Builders of small machines and robot axes need a compact three-phase AC servo motor, shaft height 36, that turns an axis directly and starts without hunting for its rotor position. They order from a catalogue or online, often singly, so it travels by parcel. Fitters lift it by whatever sticks out. Sensor electronics must be exchangeable without opening the winding. It sells in the upper middle of the market: cost matters, but less than reliability.

It runs from an inverter with a 600 V DC link, in 40 °C air, among dust and splashes. The drive wants rotor angle and winding temperature over a 100 Mbit/s link.

Given interfaces:
- Flange IM B5: 72 mm square, 92 over corners, pilot 60 j6 x 3, four 6.5 holes on 75, for M6 screws entered from the motor's side.
- Shaft end 14 k6 x 30, key 5 x 5 x 22, thread M5.
- Power plug M23, six pins; sealed RJ45 plug with 24 V.

The maker has a usual motor firm's reach: machining, grinding, press work, winding and board assembly, with suppliers for castings of all kinds, extrusions, forgings, mouldings, rubber, plating and catalogue parts.

| Target | Value |
|---|---|
| Standstill torque | 1.6 N m |
| Rated output | 630 W at 6000 rpm |
| Peak torque | 6.5 N m |
| Induced voltage at 6000 rpm | 330 V |
| Radial load, middle of shaft end | 300 N; 20,000 h bearing rating life at 6000 rpm |
| Rotor inertia | at most 1.2 kg cm² |
| Cogging | at most 2 % of standstill torque |
| Length behind flange face | at most 195 mm |
| Height from axis, plugs' side | at most 90 mm |
| Mass | at most 3.5 kg |
| Power plug's swing | at least 180° |
| Enclosure, insulation | IP64, class F |
| Volume | 20,000 a year |

# The design

**What the ratings ask**

630 W at 6000 rpm is 1.0 N m. An induced 330 V at 628 rad/s gives, ideally, √3 x 330 / 628 = 0.91 N m/A, so 1.6 N m needs 1.76 A. I plan on 1.9 A, which leaves 8 % for losses and warm magnets, and on 8 A for the 6.5 N m peak, where the iron starts to saturate.

**Torque out of a 72 mm square**

The flange bolts decide the section. They sit 37.5 mm from the axis and need about 5.7 mm round them for an M6 head. A round housing that clears them is 63.6 mm across. With a 3 mm wall it leaves a 57.6 mm stator, and only 1.6 mm of iron behind slots that reach 54.5 mm.

So I leave the housing out. The bare stack is 71 mm across, with four R6 coves for the bolts. Its thinnest back iron is 4.2 mm, at the coves. Each pole carries about 0.9 mWb, so that place sees 0.45 mWb / (4.2 x 72 mm²) = 1.5 T. The iron also gives its heat straight to the air. The price is that the stack itself must be tight: its sheets are bonded by their varnish, and resin closes the rest.

With a 38 mm bore and 72 mm of toothed iron, standstill torque asks for 1.6 / (2π x 0.019² x 0.072) = 9.8 kPa of shear in the gap, which suits a surface-cooled motor.

I choose nine teeth with one coil each, for six poles. A distributed winding in 18 slots would have a slot pitch of 6.6 mm at the bore, twice as many liners, and coils that cross in the heads. Mine end 7.4 mm beyond the toothed iron. Each coil has 61 turns of 0.4 mm wire, and three in series make a phase of 4.7 ohms.

Nine teeth and six poles cog every 20°. Skewing the stator would twist its coves and move the tie-screw holes 12 mm round from end to end. I skew the rotor instead: three rows of six magnets, each row 6.67° further round. The magnets are NdFeB, 3.2 mm thick, glued to flats on a laminated core and bound with 0.3 mm of glass tape, which leaves a running gap of 0.5 mm. At 6000 rpm a 6.6 g magnet pulls outward with 0.0066 x 628² x 0.0165 = 43 N, which is little for glue and tape.

Inertia is about 0.47 for the core, 0.34 for the magnets, 0.10 for the shaft and 0.09 for the rest: 1.0 kg cm².

**Holding the rotor true**

The bearing centres are 114.5 mm apart, and the shaft load acts 24.5 mm ahead of the front one. It sees 300 x 139 / 114.5 = 364 N, and the rear one 64 N. The front one, a 6202 rated 7.8 kN, also takes the 90 N of the rear bearing's spring, which makes an equivalent load of 0.56 x 364 + 2.05 x 90 = 388 N. It lasts (7800 / 388)³ = 8100 million turns, or 22,500 h. The C45 shaft bends at 300 x 24.5 / 331 = 22 MPa in its 15 mm seat. Even trebled at the sharp shoulder, that is well under C45's 250 MPa or so in fatigue.

The front bearing is fixed by a tight seat, retaining compound and a circlip. A pressed-on ring holds its inner race and gives the customer's hub a flat 20 mm shoulder. The rear 6201 slides under a 90 N wave spring, because a rotor 40 K hotter than the frame grows 0.05 mm between the bearings. An O-ring stops its outer race from creeping. The front bearing's FKM lips are also the shaft seal. The rear bearing lies inside the closed motor, so it has plain shields and no rubbing lips.

Five end sheets at each end of the stack have a 60 mm bore. Each shield enters them with four turned lands, 0.05 mm smaller. Four M4 x 120 screws clamp the shields to the stack. At about 3.5 kN each, and friction of 0.1 at 34 mm radius, the joint holds 48 N m against 6.5.

At 20,000 a year the shields, the sensor's housing, the cover and the module's case are die cast in A380. That gives 2 to 3.5 mm walls and asks for draft, even thickness and cored holes. Only seats, joint faces and holes are machined. The sheets are stamped.

**Keeping 600 V away from the metal**

I want 3 mm from wire to earth everywhere, through air or along a surface. The slot liners stand 3 mm out of the toothed iron and end inside moulded PPS formers. The liners, and the T-shaped wedges that part neighbouring coils, are PPSU profiles cut to length. Folded film is thinner, but it needs a folding machine; a stiff profile just slides in.

The coil ends wrap on 18 pins, and one ring board with buried tracks joins them in star. Its 33 mm bore lets the 32 mm rear bearing through, so the rotor goes in with both bearings on it.

A bare stack also needs earthing. Two spring pins, 4 x 50, each grip a shield and 44 mm of the 77 mm stack. They overlap, so every sheet touches one.

**The hot end**

An optical encoder would put its electronics and disc beside a bearing that I expect at 95 to 110 °C. A resolver is only iron and copper, good to 155 °C. With three pole pairs it matches the motor's six poles and gives the commutation angle at power-on. It sits in a pilot bore of the rear shield. It is turned to electrical zero, then held by a clamp ring.

Its electronics stand outside, in a module on the housing. Every chip there must be a 125 °C grade, and a soft pad leads the board's heat into the casting.

The M23 connector is a bought, rotatable elbow. Three phase leads and an earth lead pass through a rubber grommet, so the swivel doesn't work the joints below it. The phase leads end in a socket screwed inside the rear shield, which finds the ring board's pins as the shield closes. The resolver and the temperature probe have keyed plugs under the rear cover.

**Order of building**

The stator is pinned, lined, wound and impregnated. The rotor, with both bearings and the front shield, enters it on a mandrel. The rear shield, wired on the bench, closes the other end, and the tie screws go in. Resolver, probe, housing, module and cover follow. To exchange the module, remove four cover screws, pull two plugs and undo four module screws.

**What holds and what doesn't yet**

- Standstill torque: just missed at 1.9 A once warm; heat to be tested. 1.9 A gives 1.73 N m cold, but magnets 80 K warmer lose about 9 %, which leaves 1.57. It needs about 2 A, and a heat sink worked out for that. The wire carries 15 A/mm² and the winding makes 3 x 1.9² x 4.7 = 51 W cold, more when hot, so the rating leans on the machine's flange as a heat sink.
- 630 W, 6.5 N m peak and 330 V: to be tested.
- Bearing life: met, 22,500 h by rating; grease life at these temperatures to be tested.
- Inertia: met, 1.0 kg cm².
- Cogging: estimated at 1 %; to be tested.
- Length: met, 176.5 mm over the cover's screw heads.
- Height: met, 79.5 mm at the module. With the power plug turned sideways, its mouth stands 59 mm from the axis.
- Mass: met, about 3.2 kg: stack 1.3, rotor with bearings 0.8, castings 0.6, the rest 0.5.
- Plug's swing: met, 201.5°; the module's hood stops it at both ends.
- IP64: to be tested; the shaft relies on the bearing's lips alone. If they leak, the front shield needs a separate seal.
- Class F: to be tested. Wire and PPS have 45 K in hand, PPSU at 160 °C only 5 K, and the FR4 ring board needs a laminate proven at 155 °C.
- Parcel drops and lifting by the plugs: to be tested. The packing must be designed first, and the pull on the plugs' screws worked out.
- Module exchange without opening the winding: met.
- Angle and temperature at 100 Mbit/s: not shown. RJ45 jack and plugs are drawn; the board's circuit isn't in the model yet.
- 600 V link: the 3 mm must be checked against IEC 60664-1 for PPS and PPSU; high-voltage test open.
- Flange and shaft end: met, drawn to every given size and fit, from pilot 60 j6 x 3 to shaft 14 k6 x 30.
- Volume: the processes suit 20,000 a year; cost not worked out.
- Flange bolts: M6 heads fit with small 11 mm washers, not 12 mm ones. A long straight key reaches three of them. The fourth lies in line with the power connector's pad and needs an angled key in the 92 mm between flange and rear shield.

design.py (build123d, millimetres) builds the pieces and their assembly, and ends with product, the parts list, where each made piece names the folder of its shop programs. Its other words: bodies: what moves as one, the first standing still; joins: how the copies of a body hold; joints: a tree, each at 0 in the pose drawn; holds_by: the pair that keeps a setting, or hand, or load; flexible: thin and springy; stops: copies that meet at the end of a range; cables: drawn only; order: each copy with the way it comes from, and how far; show: about six seconds of the product at work; stands: false if it is held, hung or bolted down; mounted: what a wall, door or bench holds; part_of: the larger machine; in_place: wound, tied or threaded where it sits; carries: the load of its use; yearly: how many are made in a year; spec: the ratings, loads, sizes and flows of such a product; drives: what moves each axis; tools: tool points with their payload; tolerances: datums, sizes and fits that matter, by piece. Part 1 of 3:

FILE: design.py
"""Three-phase servo motor, shaft height 36: 1.6 N m at standstill, 6000 rpm, six-pole resolver and sensor module.

It lies on its side. Pieces on the shaft's axis have Z along the shaft, X toward the connectors and Y toward the label.
Pieces that stand on a pad have Z away from the pad and X along the shaft.
"""
import functools
import math

from build123d import *


# Body section: four flats between four coves, which let a key reach the flange bolts
BODY, FLAT, COVE_R, EDGE_R = 71, 41, 6, 1.5  # the coves stand 5.7 from the bolts' axes: an M6 head and its washer ISO 7092 lie flat
DRAFT, CORE_DRAFT, CAST_R, STOCK, CORED_LEAD = 1, 2, 1, 0.5, 9
TIE_AT, BOSS_R = (15, 30.5), 3.8
# Each shield is centred by four lands in the bore of the stack's end sheets, and clocked by a long spring pin that also earths the sheets
REGISTER_D, REGISTER_H, REGISTER_PLAY, REGISTER_LEAD_IN, LAND_R = 60, 2.2, 0.05, 0.3, 5
DOWEL_AT, DOWEL_BOSS_R, DOWEL_D, DOWEL_WALL, DOWEL_LENGTH, DOWEL_OUT = (31, 16), 3.6, 4, 0.8, 50, 6
PITCH = {2.5: 0.45, 3: 0.5, 4: 0.7, 5: 0.8}
CLEAR = {2.5: 2.9, 3: 3.4, 4: 4.5}
LEAD_IN = 0.5

# Front shield: flange IM B5, pilot 60 j6, four 6.5 holes on 75
FLANGE, FLANGE_CORNERS, FLANGE_T, FLANGE_PARTING, EAR_BLEND = 72, 92, 8, 5, 2.5
PILOT_D, PILOT_H, BOLT_CIRCLE, BOLT_D = 60, 3, 75, 6.5
PILOT_BAND = [-0.007, 0.012]  # j6
FRONT_LENGTH, SHIELD_BODY, FRONT_BAND = 23, 71.6, 1
ROOM_D, ROOM_DRAFT, ROOM_SPAN = 57.8, 1.5, 65.5
RECESS_D, FRONT_HUB_D, FRONT_HUB, FRONT_WEB = 54, 42, (0.5, 16.8), (2, 5)
FRONT_SHOULDER_D, RIB_T, RIB_H = 30, 2.8, 8
HUB_CHAMFER = 2.4  # it keeps the earthed hub 3 from the coils
TIE_LENGTH, TIE_THREAD = 120, 15

# Bearings (bore, outside, width, inner ring's outside): 6202 C3 fixed in front, 6201 C3 sliding behind
FRONT_BEARING, REAR_BEARING = (15, 35, 11, 21.4), (12, 32, 10, 18.4)
FRONT_BEARING_Z, REAR_BEARING_Z = 4, 119
SEAT_TIGHT, BORE_TIGHT, BORE_PLAY = 0.01, 0.02, 0.02  # k5 on the shaft, N7 in front, H7 behind
BORE_RING = (37, 1.5, 1.6)  # DIN 472: groove, thickness, groove's width; the groove's spare width lies under the bearing
SHOULDER_D, SHOULDER_TIGHT, SHOULDER_EDGE = 20, 0.03, 0.2  # the shoulder of IEC 60072-1, in the flange's plane
SPRING_D, SPRING_BORE, SPRING_T, SPRING_H, SPRING_FREE, SPRING_PRESS = 31.5, 25, 0.4, 2, 3.8, 0.15
SHIM_D, SHIM_BORE, SHIM_T = 31.9, 22, 0.5
CREEP_CORD, CREEP_GROOVE = 1.5, (34.5, 2)  # an O-ring keeps the sliding outer ring from turning in the warm aluminium

# Stator: nine teeth with one coil each; every way from wire to iron is 3 long at least
SHEET, STATOR_SHEETS, END_SHEETS, TEETH = 0.5, 144, 5, 9  # the count is nominal: the stack is gauged under pressure, and made 77 +-0.25 by a sheet more or less
STATOR_BORE, TOOTH_W, SHOE_BACK, SLOT_D, SLOT_MOUTH, SLOT_R = 38, 7, 20.7, 54.5, 2.4, 0.5
LINER_T, LINER_OVER = 0.5, 3
FORMER_D, FORMER_BORE, FORMER_T, FORMER_DRAFT = 57, 38.4, 1.2, 0.7
WALL_T, WALL_H, CHEEK_BACK, CHEEK_H, SADDLE_H = 1.2, 10.5, 21.4, 8.2, 3.8
NEEDLE_LANE, COIL_HEAD, WIRE_D, TURNS = 2, 3.6, 0.4, 61  # the enamelled wire fills 62 % of the room beside the lane
WEDGE_W, SEPARATOR_T, SEPARATOR_PLAY = 6.6, 0.5, 0.1
TERMINAL_AT, TERMINAL_D, TERMINAL_TIGHT, TERMINAL_LENGTH, TERMINAL_DEPTH, WRAP_H = (20.2, 2.3), 0.8, 0.09, 7.5, 2.5, 1.3
RING_D, RING_BORE, BOARD_T, TERMINAL_HOLE = 56, 33, 1.6, 1.1  # the rear bearing passes through the ring board
PHASE_R, PHASE_PITCH, PHASE_PIN, PHASE_HOLE, PHASE_HEADER = 25, 5.08, (1.2, 7), 1.5, (14, 4, 2.5)
SENSOR_AT, SENSOR_D, SENSOR_LENGTH, SENSOR_TIP_Z, SENSOR_HOLE = (-22.8, 0), 3, 40, 103.2, 3.8

# Rotor: three rows of six magnets on a laminated core, each row a third of the cogging period further round
POLES, MAGNET_ROWS, ROTOR_SHEETS, COGS = 6, 3, 144, 18  # the count is nominal: each row is gauged under pressure, and made 24 +-0.25 by a sheet more or less
MAGNET_END_PLAY = 0.3  # a magnet drops in between a disc and the next row's ribs, or between two rows, and is pushed to the front end of its row
CORE_FLATS, CORE_BORE, CORE_TIGHT, CORE_RIB_H, CORE_R, MAGNET_PLAY = 30, 18, 0.04, 0.9, 0.25, 0.2
CLOCK_CIRCLE, CLOCK_D = 25, 2
MAGNET_W, MAGNET_D, BANDAGE_T, DISC_D, DISC_T = 13.5, 36.4, 0.3, 35, 2
DISC_TIGHT = 0.06  # the brass discs are shrunk on, and stay tight on the hot shaft

# Shaft end 14 k6 x 30 with a centre thread DIN 332-D M5 and a key DIN 6885 A 5 x 5 x 22
END_OVER, END_BAND = 0.01, [-0.009, 0.002]  # it is ground this much over its size, and this band round that is k6
END_D, END_LENGTH, END_CHAMFER, CENTRE_THREAD = 14, 30, 1, 12.5
KEY_W, KEY_LENGTH, KEY_DEPTH, KEY_Z, KEY_ANGLE = 5, 22, 3, -15, 10
COLLAR_D, NECK_D, STEP_D, TAIL_D, TAIL_PLAY, SHAFT_END_Z = 20, 16, 11, 10, 0.03, 152

# Rear shield
REAR_LENGTH, REAR_PARTING, REAR_BAND, BAND_STEP = 36, 1.2, 2, 0.4
PAD_X, PAD_FROM, PAD_R = 38.5, 6.5, 2.5
POCKET_Z, POCKET_R, WASHER = 28, 4.3, (7, 4.1, 1.2)
REAR_HUB_D, REAR_HUB_Z, LEDGE_Z, REAR_WEB_Z, REAR_HOLE_D = 39, 18, 24.5, 32.5, 24
SPIGOT_D, SPIGOT_H, SPIGOT_PLAY, LEAD_WAY, LEAD_WAY_DEPTH = 52, 6, 0.05, 19.5, 19
THROAT, THROAT_DEPTH = 10, 26  # the lead way goes on through a centring land's boss, beside the tie screw
PAD_POCKET, PAD_POCKET_AT = (11, 9), (29.5, 27.5)
EARTH_R, EARTH_ANGLE, EARTH_Z, EARTH_BOSS_D, EARTH_THREAD, LUG_T, LUG_LENGTH, LUG_ANGLE = 24, 0, 22, 11, 8.5, 0.8, 12, 100
PHASE_SOCKET, PHASE_SHROUD, PHASE_EAR_T, PHASE_BOSS_D, PHASE_THREAD = (16, 6, 10.5), 0.2, 2, 6.4, 7.5
PHASE_SCREW_AT, PHASE_PEG_AT, PHASE_PEG = (-11, 25.5), (0, 26), (2.5, 3)
SENSOR_WAY_D, SLEEVE_D, TWIN_D = 3.8, 4, 0.8
LEAD_D, GROMMET_T, GROMMET_DEPTH, GROMMET_TIGHT, LEAD_WAY_R, LEAD_WAY_DRAFT = 1.6, 2.5, 4.5, 0.6, 8, 1.5
GROMMET_HOLE = LEAD_D - 0.1  # it grips the lead
LEAD_PLACES = [(4, 3), (-3.5, 2.3), (-3.5, -2), (1.5, -4.3)]  # earth and three phases in the rubber grommet

# Resolver, size 15, and its clamp ring
RESOLVER_D, RESOLVER_NECK_D, RESOLVER_BORE, RESOLVER_GAP = 36.83, 34, 22.6, 0.3
RESOLVER_Z, RESOLVER_LENGTH, RESOLVER_PROUD, RESOLVER_HEADER_AT = 135, 16, 0.2, (0, 13.7)
RESOLVER_SHIM = (16, 10, 0.5)
CLAMP_D, CLAMP_BORE, CLAMP_T, CLAMP_CIRCLE, CLAMP_ANGLE, CLAMP_THREAD = 51.5, 34.4, 0.8, 44.6, 10, 5.5

# Resolver housing and cover
HOUSING_LENGTH, HOUSING_COVE_R, HOUSING_PAD_LENGTH = 32, 10, 30.5
HOUSING_WALL, HOUSING_FLOOR, HOUSING_CORED, SHELF_T, SHELF_TO = 3, 3.5, 14.5, 5, -34.5
CORD, CORD_SEAT, CORD_DEPTH, SEAT_CHAMFER = 1, 1.3, 0.8, 0.3  # O-rings round the spigot and round the module's pilot
HOUSING_SCREW_AT, HOUSING_POCKET_Z, HOUSING_POCKET_R, HOUSING_THREAD = (30.5, 14.5), 20, 4, 6.5
COVER_BODY, COVER_T, COVER_EDGE_R, COVER_SCREW_AT, COVER_THREAD = 70, 4.5, 0.6, (14.5, 29.5), 8.5
CROWN_D, CROWN_H, COVER_SEAT, COVER_SEAT_R, COVER_WALL = 63.6, 1.2, 3.8, 4.1, 2.5
GASKET_T, GASKET_SET, GASKET_BORE = 2, 1.6, 52
COVER_STOP_D, COVER_BOSS_R, STOP_PLAY = 6.6, 4.7, 0.4  # collars through the gasket take the screws' force

# Power connector: M23 x 1, size 1, angled and rotatable; its foot has four holes 19.8 apart
PLUG_Z, PLUG_Y, FOOT, FOOT_T, FOOT_HOLES, FOOT_H, FOOT_THREAD = 115.5, 21, 26, 3.2, 19.8, 11.5, 5.8
BARREL_H, BARREL_D, BARREL_FRONT, BARREL_BACK, SKIRT_D = 25.8, 27, -20.5, 13, 26
SNOUT_D, SNOUT_FRONT, SNOUT_THREAD, SNOUT_BORE, SWIVEL_D = 21.6, -38, (-32.5, -24.5), 19.6, 19
PIN_D, PIN_CIRCLE, PIN_SPAN = 2, 10, (-37, -17.5)
BARREL_RIBS = [(27, -17.5, 4.5, 0.8), (18, -18.5, 2.5, 0.6), (0, -19, 2, 0.3), (-32, -18, -9.5, 0.6)]  # angle over the barrel's side, from, to, width
SPANNER_AT, SPANNER_FLAT, SPANNER_AF = -9.3, (6.2, 11), 24.8
FLUTE_R = 3  # a screw and its driver pass down each of the head's back corners
SWIVEL_ANGLE, SWIVEL_RANGE = 4, (-17, 184.5)  # the bare connector turns about 270; here the module's hood ends the swing both ways

# Sensor module
MODULE_Z, MODULE_Y, MODULE_W = 148, -10, 30
HOOD_FRONT, HOOD_BACK, HOOD_Z, HOOD_TOP, HOOD_R, HOOD_DRAFT = -46, 11.5, 8.4, 41, 3, 1.5
TAIL_W, TAIL_BACK, TAIL_CROWN, TAIL_TOP = 22, 20, 15, 39
BASE_Z, STEP_FRONT, STEP_TOP, NOTCH_Z, BLOCK_TOP = 3.5, -51.8, 11.3, 6.7, 17.3
SOCKET_H, SOCKET_D, SOCKET_FRONT, SOCKET_LUG = 27.5, 22, -60, (1.2, 3.4, 2.4)
SOCKET_BORE, LATCH_D, LATCH_SPAN = 18.6, 20.2, (-58, -56)  # the sealed plug's claws snap into this groove
NOSE_SCREW_AT = (-49, 11.8)
HOOD_WALL, HOOD_SCREW_AT, HOOD_THREAD, SEAL_T, SEAL_SET, SEAL_W = 2, (15, 7), 5.7, 2, 1.6, 3.2
HOOD_STOP_D, HOOD_STOP_IN, HOOD_PEG, HOOD_PLAY = 4.6, 0.8, (2.8, 1.8), 0.2  # two collars and a peg place the hood on its base
BASE_RIBS, BASE_RIB_T, BASE_RIB_H = (-8, -2.7, 2.7, 8), 2.8, 3.2
PEDESTAL, EAR_HOLES, EAR_SINK, EAR_THREAD = (22, 48), (10, 39.6), 6.8, 5.5
OPENING_D, OPENING_DEPTH, MODULE_PILOT_D, MODULE_PILOT_H = 15, 12, 18, 1.5
JACK_D, JACK_FLAT, JACK_PLAY, JACK_SEAT, JACK_FLANGE_T, JACK_BACK = 16, 7, 0.2, -51, 2, -38
CARD_SPAN, CARD_W, CARD_Z, CARD_HOLES, POST_D, POST_THREAD = (-43, 8), 24, 11, [(-39, 8), (-12, -8)], 5.5, 5.1
HEADER_W, HEADER_H, HEADER_FLOOR, POLE_PITCH, PLUG_W, PLUG_H, LINK_HEADER_AT = 4.3, 4.1, 1, 1.25, 2.6, 5.7, (-33, -3)
GAP_PAD, GAP_PAD_AT = (22, 14, 6.5), (-19.5, 3.5)  # under the transceiver and the processor

LABEL, LABEL_R, LABEL_T, LABEL_Z = (60.5, 35.5), 2.5, 0.1, 57

CORE = SHEET * ROTOR_SHEETS
CORE_Z = FRONT_LENGTH + SHEET * END_SHEETS
MAGNET_LENGTH = CORE / MAGNET_ROWS - MAGNET_END_PLAY
TOOTHED = SHEET * STATOR_SHEETS
FORMER_Z = CORE_Z + TOOTHED
REAR_Z = FORMER_Z + SHEET * END_SHEETS
HOUSING_Z = REAR_Z + REAR_LENGTH
COVER_Z = HOUSING_Z + HOUSING_LENGTH + GASKET_SET
SPRING_FLOOR = REAR_BEARING_Z + REAR_BEARING[2] + SHIM_T + SPRING_H - REAR_Z
CREEP_Z = REAR_BEARING_Z + REAR_BEARING[2] / 2
CLAMP_Z = HOUSING_Z + SPIGOT_H
SLEEVE_Z = REAR_Z + REAR_WEB_Z - 2
RING_Z = FORMER_Z + WALL_H
SOCKET_Z = RING_Z + BOARD_T + 1
PHASE_BOSS_Z = SOCKET_Z + PHASE_SOCKET[2] - REAR_Z
BASE_TOP = HOOD_Z - SEAL_SET
DISC_BORE = CORE_BORE + CORE_TIGHT - DISC_TIGHT
TOOTH_STEP = 360 / TEETH
SKEW = 360 / COGS / MAGNET_ROWS
ROW_TURN = 360 / POLES + SKEW
LOW = (Align.CENTER, Align.CENTER, Align.MIN)


def tan(degrees):
    return math.tan(math.radians(degrees))


def turned(point, degrees):
    a = math.radians(degrees)
    return (point[0] * math.cos(a) - point[1] * math.sin(a), point[0] * math.sin(a) + point[1] * math.cos(a))


def four(x, y):
    return [(x, y), (-x, y), (-x, -y), (x, -y)]


TIES = [turned(TIE_AT, 90 * k) for k in range(4)]
FRONT_DOWEL, REAR_DOWEL = DOWELS = [DOWEL_AT, turned(DOWEL_AT, -90)]  # a sheet fits both pins one way only
LANDS = [turned((REGISTER_D / 2, 0), 45 + 90 * k) for k in range(4)]
BOLTS = [turned((BOLT_CIRCLE / 2, 0), 45 + 90 * k) for k in range(4)]
HOUSING_SCREWS = [HOUSING_SCREW_AT, turned(HOUSING_SCREW_AT, 180)]
COVER_SCREWS = four(*COVER_SCREW_AT)
CLAMP_SCREWS = [turned((CLAMP_CIRCLE / 2, 0), CLAMP_ANGLE + 120 * k) for k in range(3)]
FOOT_SCREWS = four(FOOT_HOLES / 2, FOOT_HOLES / 2)
EAR_SCREWS = four(EAR_HOLES[0] / 2, EAR_HOLES[1] / 2)
NOSE_SCREWS = [(NOSE_SCREW_AT[0], side * NOSE_SCREW_AT[1]) for side in (1, -1)]
HOOD_SCREWS = [(HOOD_SCREW_AT[0], side * HOOD_SCREW_AT[1]) for side in (1, -1)]
EARTH_AT = turned((EARTH_R, 0), EARTH_ANGLE)
TERMINALS = [turned((TERMINAL_AT[0], side * TERMINAL_AT[1]), k * TOOTH_STEP) for k in range(TEETH) for side in (1, -1)]
PHASE_PINS = [(k * PHASE_PITCH, 0) for k in (-1, 0, 1)]
CLOCK_HOLES = [turned((CLOCK_CIRCLE / 2, 0), row * ROW_TURN + half) for row in (-1, 0, 1) for half in (0, 180)]
PINS = [turned((PIN_CIRCLE / 2, 0), 60 * k) for k in range(6)]


def pad_plane(y, z):
    """The face of a connector pad, seen from a piece on the shaft's axis."""
    return Plane((PAD_X, y, z), x_dir=(0, 0, 1), z_dir=(1, 0, 0))


def half_section(*points):
    """A section through (radius, z) points, to revolve about Z; a third number rounds that corner."""
    with BuildSketch(Plane.XZ) as section:
        Polygon(*(p[:2] for p in points), align=None)
        for x, y, radius in (p for p in points if len(p) > 2):
            fillet(section.vertices().sort_by_distance((x, y, 0))[0], radius)
    return section.sketch


def outline(across, cove=COVE_R, z=0):
    """The body's section; a smaller one lies evenly inside the stack's."""
    inset = (BODY - across) / 2
    with BuildSketch(Plane.XY.offset(z)) as section:
        Rectangle(across, FLAT - 2 * inset)
        Rectangle(FLAT - 2 * inset, across)
        corners = section.vertices().sort_by_distance((0, 0, 0))
        fillet(corners[4:], EDGE_R)
        fillet(section.vertices().sort_by_distance((0, 0, 0))[:4], cove + inset)
    return section.sketch


def drafted(across, start, end, draft, cove=COVE_R):
    """The body's section at both ends of a length that narrows by its draft, to loft."""
    return [outline(across, cove, start), outline(across - 2 * abs(end - start) * tan(draft), cove, end)]


def room(across, mouth, floor, bosses, cove=COVE_R):
    """The core of a casting: it follows the outside at an even wall, round bosses (places, radius, height of their top)."""
    with BuildPart() as core:
        loft(drafted(across, mouth, floor, CORE_DRAFT, cove), ruled=True)
        fillet(core.edges().group_by(Axis.Z)[0 if floor < mouth else -1], CAST_R)
        for places, r, top in bosses:
            with Locations(*places):
                add(cone(r, top, floor), mode=Mode.SUBTRACT)
    return core.part


def cone(r, start, end, draft=CORE_DRAFT):
    """A cone on Z that has radius r at start and widens by its draft toward end."""
    with BuildPart() as body:
        revolve(half_section((0, start), (r, start), (r + abs(end - start) * tan(draft), end), (0, end)), Axis.Z)
    return body.part


def plan(front, back, width, r, z):
    """A rounded rectangle that lies along X."""
    with BuildSketch(Plane.XY.offset(z)) as section:
        with Locations(((front + back) / 2, 0)):
            RectangleRounded(back - front, width, r)
    return section.sketch


def pocket(mouth, depth, draft):
    """The core of a drafted pocket with a rounded floor."""
    with BuildPart() as core:
        extrude(mouth, depth, taper=draft)
        fillet(core.edges().group_by(Axis.Z)[0 if depth < 0 else -1], CAST_R)
    return core.part


def drill_depth(d, thread):
    return thread + 3 * PITCH[d]


@functools.cache
def tapped(d, thread):
    """A blind tapped hole from z = 0 downward, with its tap drill and point."""
    r, depth = (d - PITCH[d]) / 2, drill_depth(d, thread)
    with BuildPart() as hole:
        revolve(half_section((0, 0), (d / 2, 0), (d / 2, -thread), (r, -thread), (r, -depth), (0, -depth - r * tan(20))), Axis.Z)
    return hole.part


@functools.cache
def drilled(d, depth):
    """A blind hole from z = 0 downward, with its chamfer and the drill's point."""
    r = d / 2
    with BuildPart() as hole:
        revolve(half_section((0, 0), (r + 0.3, 0), (r, -0.3), (r, -depth), (0, -depth - r * tan(20))), Axis.Z)
    return hole.part


def downward(points, z):
    """Places for holes that go toward +Z from a face at z."""
    return [Location((x, y, z), (180, 0, 0)) for x, y in points]


def lands(tip, face):
    """The stock of a shield's four centring lands, before its room is cored out."""
    with BuildPart() as stock:
        with Locations(*LANDS):
            add(cone(LAND_R + 1, tip, face))
        add(cone(REGISTER_D / 2 + 0.4, tip, face, 3), mode=Mode.INTERSECT)
    return stock.part


@functools.cache
def front_shield_casting():
    hub, seat = FRONT_HUB_D / 2, FRONT_BEARING[1] / 2 - 0.3
    top, floor = FRONT_LENGTH + STOCK, FRONT_BEARING_Z + FRONT_BEARING[2] - STOCK
    tip = top + REGISTER_H
    with BuildPart() as casting:
        with BuildSketch(Plane.XY.offset(FLANGE_PARTING)) as flange:
            Rectangle(FLANGE, FLANGE)
            Circle(FLANGE_CORNERS / 2, mode=Mode.INTERSECT)
            fillet(flange.vertices(), 1)
        extrude(amount=-FLANGE_PARTING - STOCK, taper=2)
        extrude(flange.sketch, FLANGE_T - FLANGE_PARTING, taper=2)
        for across in (Plane.XZ, Plane.YZ):  # the ears for the bolts slope out into the flats
            with BuildSketch(across):
                Polygon((FLAT / 2, FLANGE_T), (-FLAT / 2, FLANGE_T), (EAR_BLEND - FLAT / 2, FLANGE_PARTING), (FLAT / 2 - EAR_BLEND, FLANGE_PARTING), align=None)
            extrude(amount=FLANGE, both=True, mode=Mode.SUBTRACT)
        loft(drafted(SHIELD_BODY, FLANGE_PARTING, FRONT_LENGTH - FRONT_BAND, DRAFT), ruled=True)
        loft(drafted(BODY - BAND_STEP, FRONT_LENGTH - FRONT_BAND, top, 3), ruled=True)
        add(lands(tip, top))
        # pilot, and the recess between it and the hub
        revolve(half_section((0, 0), (PILOT_D / 2 + 0.6, 0), (PILOT_D / 2 + 0.3, -PILOT_H - STOCK), (0, -PILOT_H - STOCK)), Axis.Z)
        revolve(half_section((0, -4), (RECESS_D / 2 + 0.3, -4), (RECESS_D / 2 - 0.3, FRONT_WEB[0], CAST_R), (hub + 0.3, FRONT_WEB[0], CAST_R), (hub, FRONT_HUB[0]), (0, FRONT_HUB[0])), Axis.Z, mode=Mode.SUBTRACT)
        # room for the winding head, with the hub and four ribs in it
        add(room(ROOM_SPAN, tip, FRONT_WEB[1], [(TIES, BOSS_R, tip), ([FRONT_DOWEL], DOWEL_BOSS_R, tip), (LANDS, LAND_R, tip)]), mode=Mode.SUBTRACT)
        revolve(half_section((0, tip), (ROOM_D / 2, tip), (ROOM_D / 2 - (tip - FRONT_WEB[1]) * tan(ROOM_DRAFT), FRONT_WEB[1], CAST_R), (0, FRONT_WEB[1])), Axis.Z, mode=Mode.SUBTRACT)
        with BuildSketch(Plane.XY.offset(FRONT_WEB[1])):
            with PolarLocations((hub + ROOM_D / 2) / 2, 4, 45):
                Rectangle(ROOM_D / 2 - hub + 2, RIB_T)
        extrude(amount=RIB_H, taper=3)
        revolve(half_section((0, FRONT_WEB[1] - 1), (hub + 2, FRONT_WEB[1] - 1), (hub + 2, FRONT_WEB[1]), (hub, FRONT_WEB[1], CAST_R), (hub - 0.5, FRONT_HUB[1] - HUB_CHAMFER),
                             (hub - 0.5 - HUB_CHAMFER, FRONT_HUB[1]), (0, FRONT_HUB[1])), Axis.Z)
        # cored holes: bearing, tie screws, flange bolts
        revolve(half_section((0, FRONT_HUB[0]), (seat, FRONT_HUB[0]), (seat - 0.5, floor, 0.6), (FRONT_SHOULDER_D / 2, floor), (FRONT_SHOULDER_D / 2 - 0.3, FRONT_HUB[1]), (0, FRONT_HUB[1])), Axis.Z, mode=Mode.SUBTRACT)
        with Locations(*TIES):
            add(cone(1.25, top - CORED_LEAD, top), mode=Mode.SUBTRACT)
        with Locations(*BOLTS):
            add(cone(BOLT_D / 2 - 0.6, FLANGE_T, -STOCK, 3), mode=Mode.SUBTRACT)
    return casting.part


def register_cut(face, way):
    """What the lathe takes off a shield's joint face and its lands; way is the side on which the stack lies."""
    r, tip = (REGISTER_D - REGISTER_PLAY) / 2, face + way * REGISTER_H
    return half_section((0, tip), (r - REGISTER_LEAD_IN, tip), (r, tip - way * REGISTER_LEAD_IN), (r, face), (BODY, face), (BODY, tip + way), (0, tip + way))


def make_front_shield():
    pilot, seat, floor = PILOT_D / 2, (FRONT_BEARING[1] - BORE_TIGHT) / 2, FRONT_BEARING_Z + FRONT_BEARING[2]
    groove = FRONT_BEARING_Z - BORE_RING[1]
    with BuildPart() as shield:
        add(front_shield_casting())
        revolve(register_cut(FRONT_LENGTH, 1), Axis.Z, mode=Mode.SUBTRACT)
        # flange face and pilot
        revolve(half_section((0, -5), (FLANGE_CORNERS, -5), (FLANGE_CORNERS, 0), (pilot, 0), (pilot, LEAD_IN - PILOT_H), (pilot - LEAD_IN, -PILOT_H), (0, -PILOT_H)), Axis.Z, mode=Mode.SUBTRACT)
        # bearing seat and the groove of its ring
        revolve(half_section((0, FRONT_HUB[0]), (seat + LEAD_IN, FRONT_HUB[0]), (seat, FRONT_HUB[0] + LEAD_IN), (seat, groove), (BORE_RING[0] / 2, groove),
                             (BORE_RING[0] / 2, groove + BORE_RING[2]), (seat, groove + BORE_RING[2]), (seat, floor), (0, floor)), Axis.Z, mode=Mode.SUBTRACT)
        with Locations(*BOLTS):
            Cylinder(BOLT_D / 2, FLANGE_T, align=LOW, mode=Mode.SUBTRACT)
        with Locations(Plane.XY.offset(FRONT_LENGTH)):
            with Locations(*TIES):
                add(tapped(4, TIE_THREAD), mode=Mode.SUBTRACT)
            with Locations(FRONT_DOWEL):
                add(drilled(DOWEL_D, DOWEL_OUT + 1), mode=Mode.SUBTRACT)
    return shield.part


def flank(x, inset=0):
    """Where a line across the slot at x meets the tooth's flank, or a face so far inside it."""
    return (x, (TOOTH_W / 2 + inset) / math.cos(math.radians(TOOTH_STEP / 2)) - x * tan(TOOTH_STEP / 2))


def slot_walls(inset=0):
    """Half of the slot that lies on +X, from the back of the shoe to the middle of its floor."""
    side, floor = TOOTH_W / 2 + inset, SLOT_D / 2 - inset
    root = turned((math.sqrt(floor ** 2 - side ** 2), side), -TOOTH_STEP / 2)
    return [flank(SHOE_BACK + inset, inset), root, (floor, 0)]


def slot_corners():
    return [(STATOR_BORE / 2 - 1, -SLOT_MOUTH / 2), (SHOE_BACK, -SLOT_MOUTH / 2), *slot_walls()]


def mirrored(half):
    return [*half, *((x, -y) for x, y in half[::-1] if y)]


def slots():
    with BuildSketch() as slot:
        Polygon(*mirrored(slot_corners()), align=None)
        fillet([v for v in slot.vertices() if v.X > STATOR_BORE / 2], SLOT_R)
    with BuildSketch() as pattern:
        with PolarLocations(0, TEETH, TOOTH_STEP / 2):
            add(slot.sketch)
    return pattern.sketch


def lamination(bore):
    with BuildSketch() as face:
        add(outline(BODY))
        Circle(bore / 2, mode=Mode.SUBTRACT)
        for places, d in ((TIES, CLEAR[4]), (DOWELS, DOWEL_D)):
            with Locations(*places):
                Circle(d / 2, mode=Mode.SUBTRACT)
    return face.sketch


def make_stator_sheet():
    with BuildPart() as sheet:
        with BuildSketch():
            add(lamination(STATOR_BORE))
            add(slots(), mode=Mode.SUBTRACT)
        extrude(amount=SHEET)
    return sheet.part


def make_stator_end_sheet():
    with BuildPart() as sheet:
        extrude(lamination(REGISTER_D), SHEET)
    return sheet.part


def liner_corners():
    """It lies on the slot's walls, and its lips stand out past the shoes' tips as far as the needle lets them."""
    outside, inside = (mirrored([(SHOE_BACK + inset, -NEEDLE_LANE / 2), *slot_walls(inset)]) for inset in (0, LINER_T))
    return outside + inside[::-1]


def make_slot_liner():
    with BuildPart() as liner:
        with BuildSketch() as section:
            Polygon(*liner_corners(), align=None)
            fillet([section.vertices().sort_by_distance(corner)[0] for corner in mirrored(slot_walls())], SLOT_R)
        extrude(amount=TOOTHED + 2 * LINER_OVER)
    return liner.part


def saddle_cores():
    with BuildPart() as cores:
        with BuildSketch():
            with PolarLocations((CHEEK_BACK + SLOT_D / 2) / 2, TEETH):
                RectangleRounded(SLOT_D / 2 - CHEEK_BACK - 1, TOOTH_W - 2 * FORMER_T, 0.6)
        extrude(amount=SADDLE_H - FORMER_T, taper=DRAFT)
    return cores.part


def make_coil_former():
    """An end plate of the stator's shape; a wall shuts the winding head off from the shield and carries the ring board."""
    rim, lean, inset = FORMER_D / 2, WALL_H * tan(FORMER_DRAFT), 0.2
    shoe = [(STATOR_BORE / 2 - 1, -SLOT_MOUTH / 2 - inset), (SHOE_BACK - inset, -SLOT_MOUTH / 2 - inset), flank(SHOE_BACK - inset, -inset)]
    with BuildPart() as former:
        with BuildSketch():
            Circle(rim - WALL_T / 2)
            Circle(FORMER_BORE / 2, mode=Mode.SUBTRACT)
            add(slots(), mode=Mode.SUBTRACT)
        extrude(amount=FORMER_T)
        revolve(half_section((rim - WALL_T, 0), (rim, 0), (rim - lean, WALL_H), (rim - WALL_T + lean, WALL_H)), Axis.Z)
        with BuildPart(mode=Mode.PRIVATE) as bobbin:  # a cheek over the shoe, and a saddle that the wire bends over
            with BuildSketch(Plane.XY.offset(FORMER_T)):
                Polygon(*mirrored([*(turned(p, TOOTH_STEP / 2) for p in shoe), (CHEEK_BACK, TOOTH_W / 2 - inset)])[::-1], align=None)
            extrude(amount=CHEEK_H - FORMER_T, taper=FORMER_DRAFT)
            add(cone(FORMER_BORE / 2, FORMER_T, CHEEK_H, FORMER_DRAFT), mode=Mode.SUBTRACT)
            with BuildSketch(Plane.YZ.offset(CHEEK_BACK - inset)) as saddle:
                with Locations((0, FORMER_T)):
                    Trapezoid(TOOTH_W, SADDLE_H - FORMER_T, 90 - DRAFT, align=(Align.CENTER, Align.MIN))
                fillet(saddle.vertices().group_by(Axis.Y)[-1], SADDLE_H - LINER_OVER)
            extrude(amount=rim - WALL_T / 2 - CHEEK_BACK)
        with PolarLocations(0, TEETH):
            add(bobbin.part)
        add(saddle_cores(), mode=Mode.SUBTRACT)
        with Locations(*((*p, CHEEK_H) for p in TERMINALS)):
            Hole((TERMINAL_D - TERMINAL_TIGHT) / 2, TERMINAL_DEPTH)
    return former.part


def make_terminal_pin():
    with BuildPart() as pin:
        Cylinder(TERMINAL_D / 2, TERMINAL_LENGTH, align=LOW)
        chamfer(pin.edges().filter_by(GeomType.CIRCLE), 0.2)
    return pin.part


def make_coil():
    """The room that one tooth's turns take; the needle wraps both ends round their pins at the rear."""
    window, half = TOOTHED + 2 * SADDLE_H, TOOTH_STEP / 2
    near, far = SHOE_BACK + LINER_T + SEPARATOR_T + SEPARATOR_PLAY, SLOT_D / 2 - LINER_T - 0.05
    side = [flank(near, LINER_T), (near, 0), (far, 0), flank(slot_walls(LINER_T)[1][0] - 0.05, LINER_T)]
    width = lambda x: 2 * x * tan(half) - NEEDLE_LANE / math.cos(math.radians(half))
    wrap_z = TOOTHED / 2 + CHEEK_H + 0.3
    with BuildPart() as coil:
        for x in (SHOE_BACK - 1, SLOT_D / 2):
            with BuildSketch(Plane.YZ.offset(x)):
                RectangleRounded(width(x), window + 2 * COIL_HEAD, COIL_HEAD)
        loft(ruled=True)
        with BuildSketch():
            Polygon(*mirrored([turned(p, half) for p in side])[::-1], align=None)
        extrude(amount=window, both=True, mode=Mode.INTERSECT)
        with BuildSketch(Plane.YZ):
            RectangleRounded(TOOTH_W + 2 * LINER_T, window, SADDLE_H - LINER_OVER)
        extrude(amount=SLOT_D, mode=Mode.SUBTRACT)
        for x, y in TERMINALS[:2]:
            with Locations((CHEEK_BACK + WIRE_D, y, window / 2 + 1)):
                Cylinder(WIRE_D / 2, CHEEK_H - SADDLE_H + 0.3, align=LOW)
            with Locations((x, y, wrap_z + WRAP_H / 2)):
                Cylinder(TERMINAL_D / 2 + WIRE_D, WRAP_H)
                Cylinder(WIRE_D / 2 - 0.02, CHEEK_BACK + WIRE_D - x, rotation=(0, 90, 0), align=LOW)
                Cylinder(TERMINAL_D / 2, WRAP_H, mode=Mode.SUBTRACT)
    return coil.part


def separator_corners():
    back = SHOE_BACK + LINER_T
    return mirrored([(back, -WEDGE_W / 2), (back + SEPARATOR_T, -WEDGE_W / 2), (back + SEPARATOR_T, -SEPARATOR_T / 2), (SLOT_D / 2 - LINER_T - SEPARATOR_PLAY, -SEPARATOR_T / 2)])


def make_phase_separator():
    """A T: its head is the slot wedge, which lies on both lips of the liner, and its web stands in the needle's lane."""
    with BuildPart() as strip:
        with BuildSketch():
            Polygon(*separator_corners(), align=None)
        extrude(amount=TOOTHED + 2 * LINER_OVER)
    return strip.part


def make_ring_board():
    with BuildPart() as board:
        with BuildSketch():
            Circle(RING_D / 2)
            Circle(RING_BORE / 2, mode=Mode.SUBTRACT)
            for places, d in ((TERMINALS, TERMINAL_HOLE), ([(x, PHASE_R) for x, _ in PHASE_PINS], PHASE_HOLE), ([SENSOR_AT], SENSOR_HOLE)):
                with Locations(*places):
                    Circle(d / 2, mode=Mode.SUBTRACT)
        extrude(amount=BOARD_T)
    return board.part


def keyed(length, width):
    """A plug's section with two corners cut off, so that it fits one way."""
    with BuildSketch() as section:
        Rectangle(length, width)
        chamfer(section.vertices().group_by(Axis.Y)[-1], 1)
    return section.sketch


def make_phase_header():
    with BuildPart() as header:
        extrude(keyed(*PHASE_HEADER[:2]), PHASE_HEADER[2])
        with Locations(*((*p, -BOARD_T - 0.8) for p in PHASE_PINS)):
            Cylinder(PHASE_PIN[0] / 2, BOARD_T + 0.8 + PHASE_HEADER[2] + PHASE_PIN[1], align=LOW)
        chamfer(header.edges().group_by(Axis.Z)[-1], 0.4)
    return header.part


def make_phase_socket():
    """It is screwed into the rear shield, and finds the header's pins as the shield closes; its mouth is at z = 0."""
    length, width, height = PHASE_SOCKET
    screw, peg = ((x, y - PHASE_R) for x, y in (PHASE_SCREW_AT, PHASE_PEG_AT))
    with BuildPart() as socket:
        Box(*PHASE_SOCKET, align=LOW)
        with BuildSketch(Plane.XY.offset(height)):
            with Locations(screw):
                Circle(width / 2)
                Rectangle(-screw[0], width - 1, align=(Align.MIN, Align.CENTER))
                Circle(CLEAR[3] / 2, mode=Mode.SUBTRACT)
        extrude(amount=-PHASE_EAR_T)
        with Locations((*peg, height)):
            Cylinder(PHASE_PEG[0] / 2 - 0.05, PHASE_PEG[1], align=LOW)
        extrude(keyed(PHASE_HEADER[0] + 2 * PHASE_SHROUD, PHASE_HEADER[1] + 2 * PHASE_SHROUD), PHASE_HEADER[2] - 0.5, mode=Mode.SUBTRACT)
        with Locations(*(Location((*p, PHASE_HEADER[2] - 0.5), (180, 0, 0)) for p in PHASE_PINS)):
            CounterSinkHole(PHASE_PIN[0] / 2, PHASE_PIN[0], PHASE_PIN[1] + 0.5, 90)
    return socket.part


def make_temperature_sensor():
    """A KTY84 in a closed tube, whose wall is the reinforced insulation; its terminals lie outside the winding's room."""
    with BuildPart() as sensor:
        Cylinder(SENSOR_D / 2, SENSOR_LENGTH, align=LOW)
        chamfer(sensor.edges().sort_by(Axis.Z)[0], 0.5)
        with Locations((0, 0, SENSOR_LENGTH)):
            add(make_header(2))
    return sensor.part


def shaft_steps():
    """(diameter, from, to) along the shaft."""
    front, core_end = FRONT_BEARING_Z + FRONT_BEARING[2], CORE_Z + CORE + DISC_T + 1
    rear_end, tail = REAR_BEARING_Z + REAR_BEARING[2] + 1, RESOLVER_Z - RESOLVER_SHIM[2]
    return [(END_D + END_OVER, -END_LENGTH, 0), (FRONT_BEARING[0] + SEAT_TIGHT, 0, front), (COLLAR_D, front, CORE_Z - DISC_T), (CORE_BORE + CORE_TIGHT, CORE_Z - DISC_T, core_end),
            (NECK_D, core_end, REAR_BEARING_Z), (REAR_BEARING[0] + SEAT_TIGHT, REAR_BEARING_Z, rear_end), (STEP_D, rear_end, tail), (TAIL_D - TAIL_PLAY, tail, SHAFT_END_Z)]


SEAT_LEAD_IN = LEAD_IN + SEAT_TIGHT / 2  # it takes the whole step up to a bearing's seat
SHAFT_LEAD_INS = [END_CHAMFER, SEAT_LEAD_IN - END_OVER / 2, 0.3, LEAD_IN, 0.3, SEAT_LEAD_IN, 0.2, LEAD_IN]
CENTRE_D, TAIL_CENTRE_D = 7.5, 4  # 60 degree centres for the grinder


def make_shaft():
    steps, profile = shaft_steps(), []
    for k, ((d, start, end), lead) in enumerate(zip(steps, SHAFT_LEAD_INS)):
        r = d / 2
        corners = [(r - lead, start), (r, start + lead), (r, end)] if k < 3 else [(r, start), (r, end - lead), (r - lead, end)]
        profile += corners[1:] if profile and math.dist(profile[-1], corners[0]) < 1e-6 else corners
    with BuildPart() as shaft:
        revolve(half_section((0, -END_LENGTH), *profile, (0, SHAFT_END_Z)), Axis.Z)
        with Locations(*downward([(0, 0)], -END_LENGTH)):
            add(tapped(5, CENTRE_THREAD), mode=Mode.SUBTRACT)
        revolve(half_section((0, -END_LENGTH), (CENTRE_D / 2, -END_LENGTH), (0, CENTRE_D / 2 / tan(30) - END_LENGTH)), Axis.Z, mode=Mode.SUBTRACT)
        revolve(half_section((0, SHAFT_END_Z), (TAIL_CENTRE_D / 2, SHAFT_END_Z), (0, SHAFT_END_Z - TAIL_CENTRE_D / 2 / tan(30))), Axis.Z, mode=Mode.SUBTRACT)
        with BuildSketch(Plane((END_D / 2 - KEY_DEPTH, 0, KEY_Z), x_dir=(0, 0, 1), z_dir=(1, 0, 0))):
            SlotOverall(KEY_LENGTH, KEY_W)
        extrude(amount=KEY_W, mode=Mode.SUBTRACT)
    return shaft.part


def make_shoulder_ring():
    """Pressed on against the bearing, it holds the inner ring without play and gives a hub its flat shoulder."""
    with BuildPart() as ring:
        add(annulus(SHOULDER_D, FRONT_BEARING[0] + SEAT_TIGHT - SHOULDER_TIGHT, FRONT_BEARING_Z))
        chamfer(ring.edges().filter_by(GeomType.CIRCLE).group_by(Axis.Z)[-1], SHOULDER_EDGE)
    return ring.part


def make_key():
    with BuildPart() as key:
        with BuildSketch():
            SlotOverall(KEY_LENGTH, KEY_W)
        extrude(amount=KEY_W)
        chamfer(key.edges().filter_by(Plane.XY), 0.2)
    return key.part


def rotor_corners():
    """Six flats for the magnets, between ribs that place them."""
    x, y = CORE_FLATS / 2, (MAGNET_W + MAGNET_PLAY) / 2
    return [turned(p, k * 360 / POLES) for k in range(POLES) for p in ((x + CORE_RIB_H, -y), (x, -y), (x, y), (x + CORE_RIB_H, y))]


def make_rotor_sheet():
    """Each row of the core is turned a pole and the skew further, which brings another pair of holes onto the stacking pins."""
    with BuildPart() as sheet:
        with BuildSketch() as face:
            Polygon(*rotor_corners(), align=None)
            fillet(face.vertices(), CORE_R)
            Circle(CORE_BORE / 2, mode=Mode.SUBTRACT)
            with Locations(*CLOCK_HOLES):
                Circle(CLOCK_D / 2, mode=Mode.SUBTRACT)
        extrude(amount=SHEET)
    return sheet.part


def make_magnet():
    with BuildPart() as magnet:
        with BuildSketch():
            Circle(MAGNET_D / 2)
            with Locations((CORE_FLATS / 2, 0)):
                Rectangle(5, MAGNET_W, align=(Align.MIN, Align.CENTER), mode=Mode.INTERSECT)
        extrude(amount=MAGNET_LENGTH)
        chamfer(magnet.edges().filter_by(Axis.Z).group_by(Axis.X)[0], 0.2)
    return magnet.part


def annulus(outside, bore, height):
    with BuildPart() as ring:
        with BuildSketch():
            Circle(outside / 2)
            Circle(bore / 2, mode=Mode.SUBTRACT)
        extrude(amount=height)
    return ring.part


def make_bandage():
    return annulus(MAGNET_D + 2 * BANDAGE_T, MAGNET_D, CORE)


def make_balancing_disc():
    return annulus(DISC_D, DISC_BORE, DISC_T)


def make_inner_ring(bearing):
    return annulus(bearing[3], bearing[0], bearing[2])


def make_outer_ring(bearing):
    with BuildPart() as ring:
        add(annulus(bearing[1], bearing[3] + 0.2, bearing[2]))
        chamfer(ring.edges().filter_by(GeomType.CIRCLE).group_by(SortBy.RADIUS)[-1], 0.5)
    return ring.part


def make_bore_ring():
    """DIN 472 35 x 1.5."""
    r = BORE_RING[0] / 2
    with BuildPart() as ring:
        with BuildSketch():
            Circle(r)
            with Locations((0.7, 0)):
                Circle(r - 2.7, mode=Mode.SUBTRACT)
            with Locations((r - 3.9, 4.6), (r - 3.9, -4.6)):
                Circle(2.4)
                Circle(1, mode=Mode.SUBTRACT)
            with Locations((r, 0)):
                Rectangle(10, 5.5, mode=Mode.SUBTRACT)
        extrude(amount=BORE_RING[1])
    return ring.part


def make_o_ring(bore, cord):
    with BuildPart() as ring:
        Torus((bore + cord) / 2, cord / 2)
    return ring.part


def make_shim():
    return annulus(SHIM_D, SHIM_BORE, SHIM_T)


def make_resolver_shim():
    return annulus(*RESOLVER_SHIM)


def make_wave_spring():
    """Three waves, drawn as fitted; it presses on the shim and on the floor of the seat."""
    rise = lambda a: (SPRING_H + 2 * SPRING_PRESS - SPRING_T) * (1 + math.cos(math.radians(3 * a))) / 2 - SPRING_PRESS
    rims = [Edge.make_spline([(*turned((d / 2, 0), a), rise(a)) for a in range(0, 360, 10)], periodic=True) for d in (SPRING_BORE, SPRING_D)]
    with BuildPart() as spring:
        add(Solid.extrude(Face.make_surface_from_curves(*rims), (0, 0, SPRING_T)))
    return spring.part


@functools.cache
def lead_way():
    """What a side core forms in the pad: the way of the power leads, inside the connector's round seal"""
    with BuildPart() as way:
        with Locations(pad_plane(PLUG_Y, PLUG_Z - REAR_Z)):
            for side, r, depth in ((LEAD_WAY, LEAD_WAY_R, LEAD_WAY_DEPTH), (THROAT, 2.5, THROAT_DEPTH)):
                add(pocket(plan(-side / 2, side / 2, side, r, 1), -depth - 1, LEAD_WAY_DRAFT))
    return way.part

@functools.cache
def rear_shield_casting():
    hub, seat = REAR_HUB_D / 2, REAR_BEARING[1] / 2 - 0.3
    band, back, top = REAR_LENGTH - REAR_BAND, REAR_LENGTH + STOCK, REAR_LENGTH + SPIGOT_H + STOCK
    socket, tip = RESOLVER_Z - REAR_Z + STOCK, -STOCK - REGISTER_H
    with BuildPart() as casting:
        loft(drafted(SHIELD_BODY, REAR_PARTING, band, DRAFT), ruled=True)
        loft(drafted(SHIELD_BODY - 2 * (band * tan(DRAFT) + BAND_STEP), band, back, 3), ruled=True)
        loft(drafted(SHIELD_BODY - BAND_STEP, REAR_PARTING, -STOCK, 3), ruled=True)
        for inset, end, draft in ((0, band, DRAFT), (BAND_STEP / 2, -STOCK, 3)):  # one cove is filled out to the connector's pad
            with BuildSketch(Plane.XY.offset(REAR_PARTING)) as pad:
                with Locations((0, PAD_FROM + inset)):
                    Rectangle(PAD_X + 0.9 - inset, SHIELD_BODY / 2 - PAD_FROM - 2 * inset, align=(Align.MIN, Align.MIN))
                fillet(pad.vertices().group_by(Axis.X)[-1], PAD_R)
            extrude(amount=end - REAR_PARTING, taper=draft)
        add(lands(tip, -STOCK))
        # pockets for the heads of the tie screws: a slot beside the pad, notches at the other three
        with BuildSketch(Plane.XY.offset(POCKET_Z)):
            for k in range(4):
                with Locations(Rot(0, 0, 90 * k) * Pos(TIE_AT[0] - POCKET_R, TIE_AT[1] - POCKET_R)):
                    RectangleRounded(2 * POCKET_R + (5 if k else 0), 16, POCKET_R - 1, align=(Align.MIN, Align.MIN))
        extrude(amount=REAR_LENGTH - POCKET_Z + 1, taper=-CORE_DRAFT, mode=Mode.SUBTRACT)
        with Locations((TIE_AT[0], TIE_AT[1] - 3, band)):
            Box(FLAT, FLAT, SPIGOT_H, align=Align.MIN, mode=Mode.SUBTRACT)
        # spigot and resolver socket, cored out between the clamp screws; a pocket behind the pad
        revolve(half_section((0, back), (SPIGOT_D / 2 + 0.6, back), (SPIGOT_D / 2 + 0.3, top), (0, top)), Axis.Z)
        revolve(half_section((0, top), (RESOLVER_D / 2 - 0.3, top), (RESOLVER_D / 2 - 0.7, socket, 0.6), (0, socket)), Axis.Z, mode=Mode.SUBTRACT)
        with BuildPart(mode=Mode.PRIVATE) as groove:
            middle = CLAMP_CIRCLE / 2
            revolve(half_section((middle - 1.8, top), (middle - 1.3, REAR_LENGTH, CAST_R), (middle + 1.3, REAR_LENGTH, CAST_R), (middle + 1.8, top)), Axis.Z)
            with Locations(*CLAMP_SCREWS):
                add(cone(2.7, top, REAR_LENGTH, 4), mode=Mode.SUBTRACT)
        add(groove.part, mode=Mode.SUBTRACT)
        with BuildSketch(Plane.XY.offset(POCKET_Z + 0.5)):
            with Locations(PAD_POCKET_AT):
                RectangleRounded(*PAD_POCKET, 3)
        extrude(amount=REAR_LENGTH - POCKET_Z, taper=-5, mode=Mode.SUBTRACT)
        # room for the winding head and the leads, with the hub and the bosses for earth and phase socket in it
        add(room(ROOM_SPAN, tip, REAR_WEB_Z, [(TIES, BOSS_R, tip), ([REAR_DOWEL], DOWEL_BOSS_R, tip), (LANDS, LAND_R, tip), (TIES, POCKET_R + 3, LEDGE_Z), (HOUSING_SCREWS, BOSS_R, LEDGE_Z + 1),
                                                ([(ROOM_SPAN / 2 - 1, PLUG_Y - FOOT_HOLES / 2 + 0.5)], 3.4, tip)]), mode=Mode.SUBTRACT)
        add(cone(ROOM_D / 2 - (LEDGE_Z - tip) * tan(ROOM_DRAFT), LEDGE_Z, tip, ROOM_DRAFT), mode=Mode.SUBTRACT)
        revolve(half_section((0, REAR_WEB_Z + 1), (hub + 2.5, REAR_WEB_Z + 1), (hub + 2.5, REAR_WEB_Z), (hub + 0.6, REAR_WEB_Z, CAST_R), (hub, REAR_HUB_Z), (0, REAR_HUB_Z)), Axis.Z)
        with Locations(EARTH_AT):
            add(cone(EARTH_BOSS_D / 2, EARTH_Z, REAR_WEB_Z + 1, 3))
            add(cone(1.25, EARTH_Z + CORED_LEAD, EARTH_Z), mode=Mode.SUBTRACT)
        for place, d in ((PHASE_SCREW_AT, PHASE_BOSS_D), (PHASE_PEG_AT, PHASE_BOSS_D - 1)):
            with Locations(place):
                add(cone(d / 2, PHASE_BOSS_Z, REAR_WEB_Z + 1))
        # cored holes: bearing, tie screws, housing screws, power leads
        revolve(half_section((0, REAR_HUB_Z), (seat, REAR_HUB_Z), (seat - 0.5, SPRING_FLOOR - STOCK, 0.6), (REAR_HOLE_D / 2 + 0.4, SPRING_FLOOR - STOCK), (REAR_HOLE_D / 2, socket), (0, socket)), Axis.Z, mode=Mode.SUBTRACT)
        with Locations(*TIES):
            add(cone(1.7, 11, -STOCK), mode=Mode.SUBTRACT)
            add(cone(1.7, POCKET_Z - 11, POCKET_Z), mode=Mode.SUBTRACT)
        with Locations(*HOUSING_SCREWS):
            add(cone(1.25, back - CORED_LEAD, back), mode=Mode.SUBTRACT)
        add(lead_way(), mode=Mode.SUBTRACT)
    return casting.part


def make_rear_shield():
    seat, spigot, socket = (REAR_BEARING[1] + BORE_PLAY) / 2, (SPIGOT_D - SPIGOT_PLAY) / 2, (RESOLVER_D + BORE_PLAY) / 2
    top, floor = REAR_LENGTH + SPIGOT_H, RESOLVER_Z - REAR_Z
    with BuildPart() as shield:
        add(rear_shield_casting())
        revolve(register_cut(0, -1), Axis.Z, mode=Mode.SUBTRACT)
        split(bisect_by=pad_plane(0, 0), keep=Keep.BOTTOM)
        # bearing seat; rear face, spigot and resolver seat
        revolve(half_section((0, REAR_HUB_Z), (seat + LEAD_IN, REAR_HUB_Z), (seat, REAR_HUB_Z + LEAD_IN), (seat, SPRING_FLOOR), (0, SPRING_FLOOR)), Axis.Z, mode=Mode.SUBTRACT)
        revolve(half_section((0, floor), (socket, floor), (socket, top - LEAD_IN), (socket + LEAD_IN, top), (spigot - LEAD_IN, top), (spigot, top - LEAD_IN), (spigot, REAR_LENGTH),
                             (BODY, REAR_LENGTH), (BODY, top + 1), (0, top + 1)), Axis.Z, mode=Mode.SUBTRACT)
        with Locations((0, 0, CREEP_Z - REAR_Z)):
            Cylinder(CREEP_GROOVE[0] / 2, CREEP_GROOVE[1], mode=Mode.SUBTRACT)
        with Locations(*TIES):
            Cylinder(CLEAR[4] / 2, REAR_LENGTH, align=LOW, mode=Mode.SUBTRACT)
        with Locations(*downward([REAR_DOWEL], 0)):
            add(drilled(DOWEL_D, DOWEL_OUT + 1), mode=Mode.SUBTRACT)
        with Locations(*downward([PHASE_SCREW_AT], PHASE_BOSS_Z)):
            add(tapped(3, PHASE_THREAD), mode=Mode.SUBTRACT)
        with Locations(*downward([PHASE_PEG_AT], PHASE_BOSS_Z)):
            add(drilled(PHASE_PEG[0], PHASE_PEG[1] + 1), mode=Mode.SUBTRACT)
        with Locations(*downward([EARTH_AT], EARTH_Z)):
            add(tapped(4, EARTH_THREAD), mode=Mode.SUBTRACT)
        with Locations(*((*p, REAR_LENGTH) for p in HOUSING_SCREWS)):
            add(tapped(4, HOUSING_THREAD), mode=Mode.SUBTRACT)
        with Locations(*((*p, top) for p in CLAMP_SCREWS)):
            add(tapped(3, CLAMP_THREAD), mode=Mode.SUBTRACT)
        with Locations((*SENSOR_AT, REAR_WEB_Z - 2)):
            Cylinder(SENSOR_WAY_D / 2, top, align=LOW, mode=Mode.SUBTRACT)
        with Locations(pad_plane(PLUG_Y, PLUG_Z - REAR_Z)):
            with Locations(*FOOT_SCREWS):
                add(tapped(3, FOOT_THREAD), mode=Mode.SUBTRACT)
    return shield.part


GROMMET_W = LEAD_WAY - 2 * (1 + GROMMET_DEPTH - GROMMET_T / 2) * tan(LEAD_WAY_DRAFT) + GROMMET_TIGHT
GROMMET_R = LEAD_WAY_R + (GROMMET_W - LEAD_WAY) / 2


def make_lead_grommet():
    """It holds the four power leads in the pad, so that their solder joints don't feel the swivel."""
    with BuildPart() as grommet:
        with BuildSketch():
            RectangleRounded(GROMMET_W, GROMMET_W, GROMMET_R)
            with Locations(*LEAD_PLACES):
                Circle(GROMMET_HOLE / 2, mode=Mode.SUBTRACT)
        extrude(amount=GROMMET_T)
    return grommet.part


def make_sensor_sleeve():
    return annulus(SLEEVE_D, SENSOR_D, CLAMP_Z - 0.5 - SLEEVE_Z)


def make_earth_lug():
    """Ring terminal DIN 46234 4-1."""
    with BuildPart() as lug:
        with BuildSketch():
            Circle(4)
            Rectangle(9, 3.4, align=(Align.MIN, Align.CENTER))
            Circle(2.15, mode=Mode.SUBTRACT)
        extrude(amount=LUG_T)
        with BuildSketch(Plane.YZ.offset(LUG_LENGTH - 5)):
            with Locations((0, 1.7)):
                Circle(1.65)
        extrude(amount=5)
    return lug.part


def make_resolver_stator():
    bore, neck, shoulder = RESOLVER_BORE / 2, RESOLVER_NECK_D / 2, CLAMP_Z + RESOLVER_PROUD - RESOLVER_Z
    with BuildPart() as stator:
        revolve(half_section((bore, 0), (RESOLVER_D / 2 - LEAD_IN, 0), (RESOLVER_D / 2, LEAD_IN), (RESOLVER_D / 2, shoulder), (neck, shoulder),
                             (neck, RESOLVER_LENGTH - LEAD_IN), (neck - LEAD_IN, RESOLVER_LENGTH), (bore, RESOLVER_LENGTH)), Axis.Z)
        with Locations(Location((*RESOLVER_HEADER_AT, RESOLVER_LENGTH), (0, 0, 90))):
            add(make_header(6))
    return stator.part


def make_resolver_rotor():
    return annulus(RESOLVER_BORE - 2 * RESOLVER_GAP, TAIL_D, RESOLVER_LENGTH)


def make_clamp_ring():
    """Screwed down on the spigot, it dishes over the resolver's shoulder and holds its zero by friction."""
    with BuildPart() as ring:
        with BuildSketch():
            Circle(CLAMP_D / 2)
            Circle(CLAMP_BORE / 2, mode=Mode.SUBTRACT)
            with Locations(*CLAMP_SCREWS, SENSOR_AT):
                Circle(CLEAR[3] / 2, mode=Mode.SUBTRACT)
        extrude(amount=CLAMP_T)
    return ring.part


@functools.cache
def housing_casting():
    back, (x, y) = HOUSING_LENGTH + STOCK, HOUSING_SCREW_AT
    ear = MODULE_Y + EAR_HOLES[1] / 2
    with BuildPart() as casting:
        loft(drafted(BODY, -STOCK, back, DRAFT, HOUSING_COVE_R), ruled=True)
        with BuildSketch(Plane.XY.offset(-STOCK)) as pad:  # the module's pad, with a shelf over the lower cove
            with Locations((PAD_X + 0.8, SHELF_TO)):
                Rectangle(SHELF_T + 1.3, FLAT / 2 - SHELF_TO, align=(Align.MAX, Align.MIN))
            fillet(pad.vertices().group_by(Axis.X)[-1], EDGE_R)
        extrude(amount=HOUSING_PAD_LENGTH + STOCK, taper=DRAFT)
        with BuildSketch(Plane.XZ):  # its sloping end
            Polygon((COVER_BODY / 2 + 0.3, HOUSING_PAD_LENGTH), (PAD_X + 1, HOUSING_PAD_LENGTH - 2), (PAD_X + 1, back), (COVER_BODY / 2 + 0.3, back), align=None)
        extrude(amount=BODY, both=True, mode=Mode.SUBTRACT)
        # the room, with bosses for the screws
        with BuildPart(mode=Mode.PRIVATE) as core:
            add(room(COVER_BODY - 2 * HOUSING_WALL, back, HOUSING_FLOOR, [(HOUSING_SCREWS, HOUSING_POCKET_R + 2, back), ([(x + 2, ear)], 2.6, back)], HOUSING_COVE_R - 1.5))
            with BuildSketch(Plane.XY.offset(back)):
                with Locations(*four(COVER_SCREW_AT[0], COVER_SCREW_AT[1] + COVER_BOSS_R)):
                    SlotCenterToCenter(2 * COVER_BOSS_R, 2 * COVER_BOSS_R, rotation=90)
            extrude(amount=HOUSING_FLOOR - back - 1, taper=-DRAFT, mode=Mode.SUBTRACT)
        add(core.part, mode=Mode.SUBTRACT)
        with Locations(*COVER_SCREWS):
            add(cone(1.25, back - CORED_LEAD, back), mode=Mode.SUBTRACT)
            add(cone(1.8, HOUSING_CORED, -STOCK), mode=Mode.SUBTRACT)
        with Locations(*HOUSING_SCREWS):
            add(cone(1.7, HOUSING_POCKET_Z - CORED_LEAD, HOUSING_POCKET_Z), mode=Mode.SUBTRACT)
            add(cone(1.7, CORED_LEAD, -STOCK), mode=Mode.SUBTRACT)
        with Locations((0, 0, -STOCK)):
            Cone(SPIGOT_D / 2 - 0.25, SPIGOT_D / 2 - 0.48, HOUSING_FLOOR + STOCK, align=LOW, mode=Mode.SUBTRACT)
        with BuildSketch(Plane.XY.offset(HOUSING_POCKET_Z)):  # pockets for its own two screws
            with PolarLocations(0, 2):
                with Locations((x - HOUSING_POCKET_R, y)):
                    RectangleRounded(18, 2 * HOUSING_POCKET_R, HOUSING_POCKET_R - 0.2, align=(Align.MIN, Align.CENTER))
        extrude(amount=back - HOUSING_POCKET_Z + 1, taper=-CORE_DRAFT, mode=Mode.SUBTRACT)
    return casting.part


def make_resolver_housing():
    bore = SPIGOT_D / 2
    with BuildPart() as housing:
        add(housing_casting())
        split(bisect_by=Plane.XY, keep=Keep.TOP)
        split(bisect_by=Plane.XY.offset(HOUSING_LENGTH), keep=Keep.BOTTOM)
        split(bisect_by=pad_plane(0, 0), keep=Keep.BOTTOM)
        revolve(half_section((0, 0), (bore + CORD_SEAT, 0), (bore + CORD_SEAT, CORD_DEPTH), (bore + SEAT_CHAMFER, CORD_DEPTH), (bore, CORD_DEPTH + SEAT_CHAMFER),
                             (bore, HOUSING_FLOOR + 1), (0, HOUSING_FLOOR + 1)), Axis.Z, mode=Mode.SUBTRACT)
        with Locations(*HOUSING_SCREWS):
            Cylinder(CLEAR[4] / 2, HOUSING_LENGTH, align=LOW, mode=Mode.SUBTRACT)
        with Locations(*((*p, HOUSING_LENGTH) for p in COVER_SCREWS)):
            add(tapped(4, COVER_THREAD), mode=Mode.SUBTRACT)
        with Locations(pad_plane(MODULE_Y, MODULE_Z - HOUSING_Z)):
            CounterBoreHole(OPENING_D / 2, MODULE_PILOT_D / 2, MODULE_PILOT_H + 0.5, OPENING_DEPTH)
            Hole(MODULE_PILOT_D / 2 + CORD_SEAT, CORD_DEPTH)
            with Locations(*(p for p in EAR_SCREWS if p[1] < 0)):
                add(tapped(3, EAR_THREAD), mode=Mode.SUBTRACT)
            with Locations(*(p for p in EAR_SCREWS if p[1] > 0)):
                Hole(1.5, SHELF_T + 2)
    return housing.part
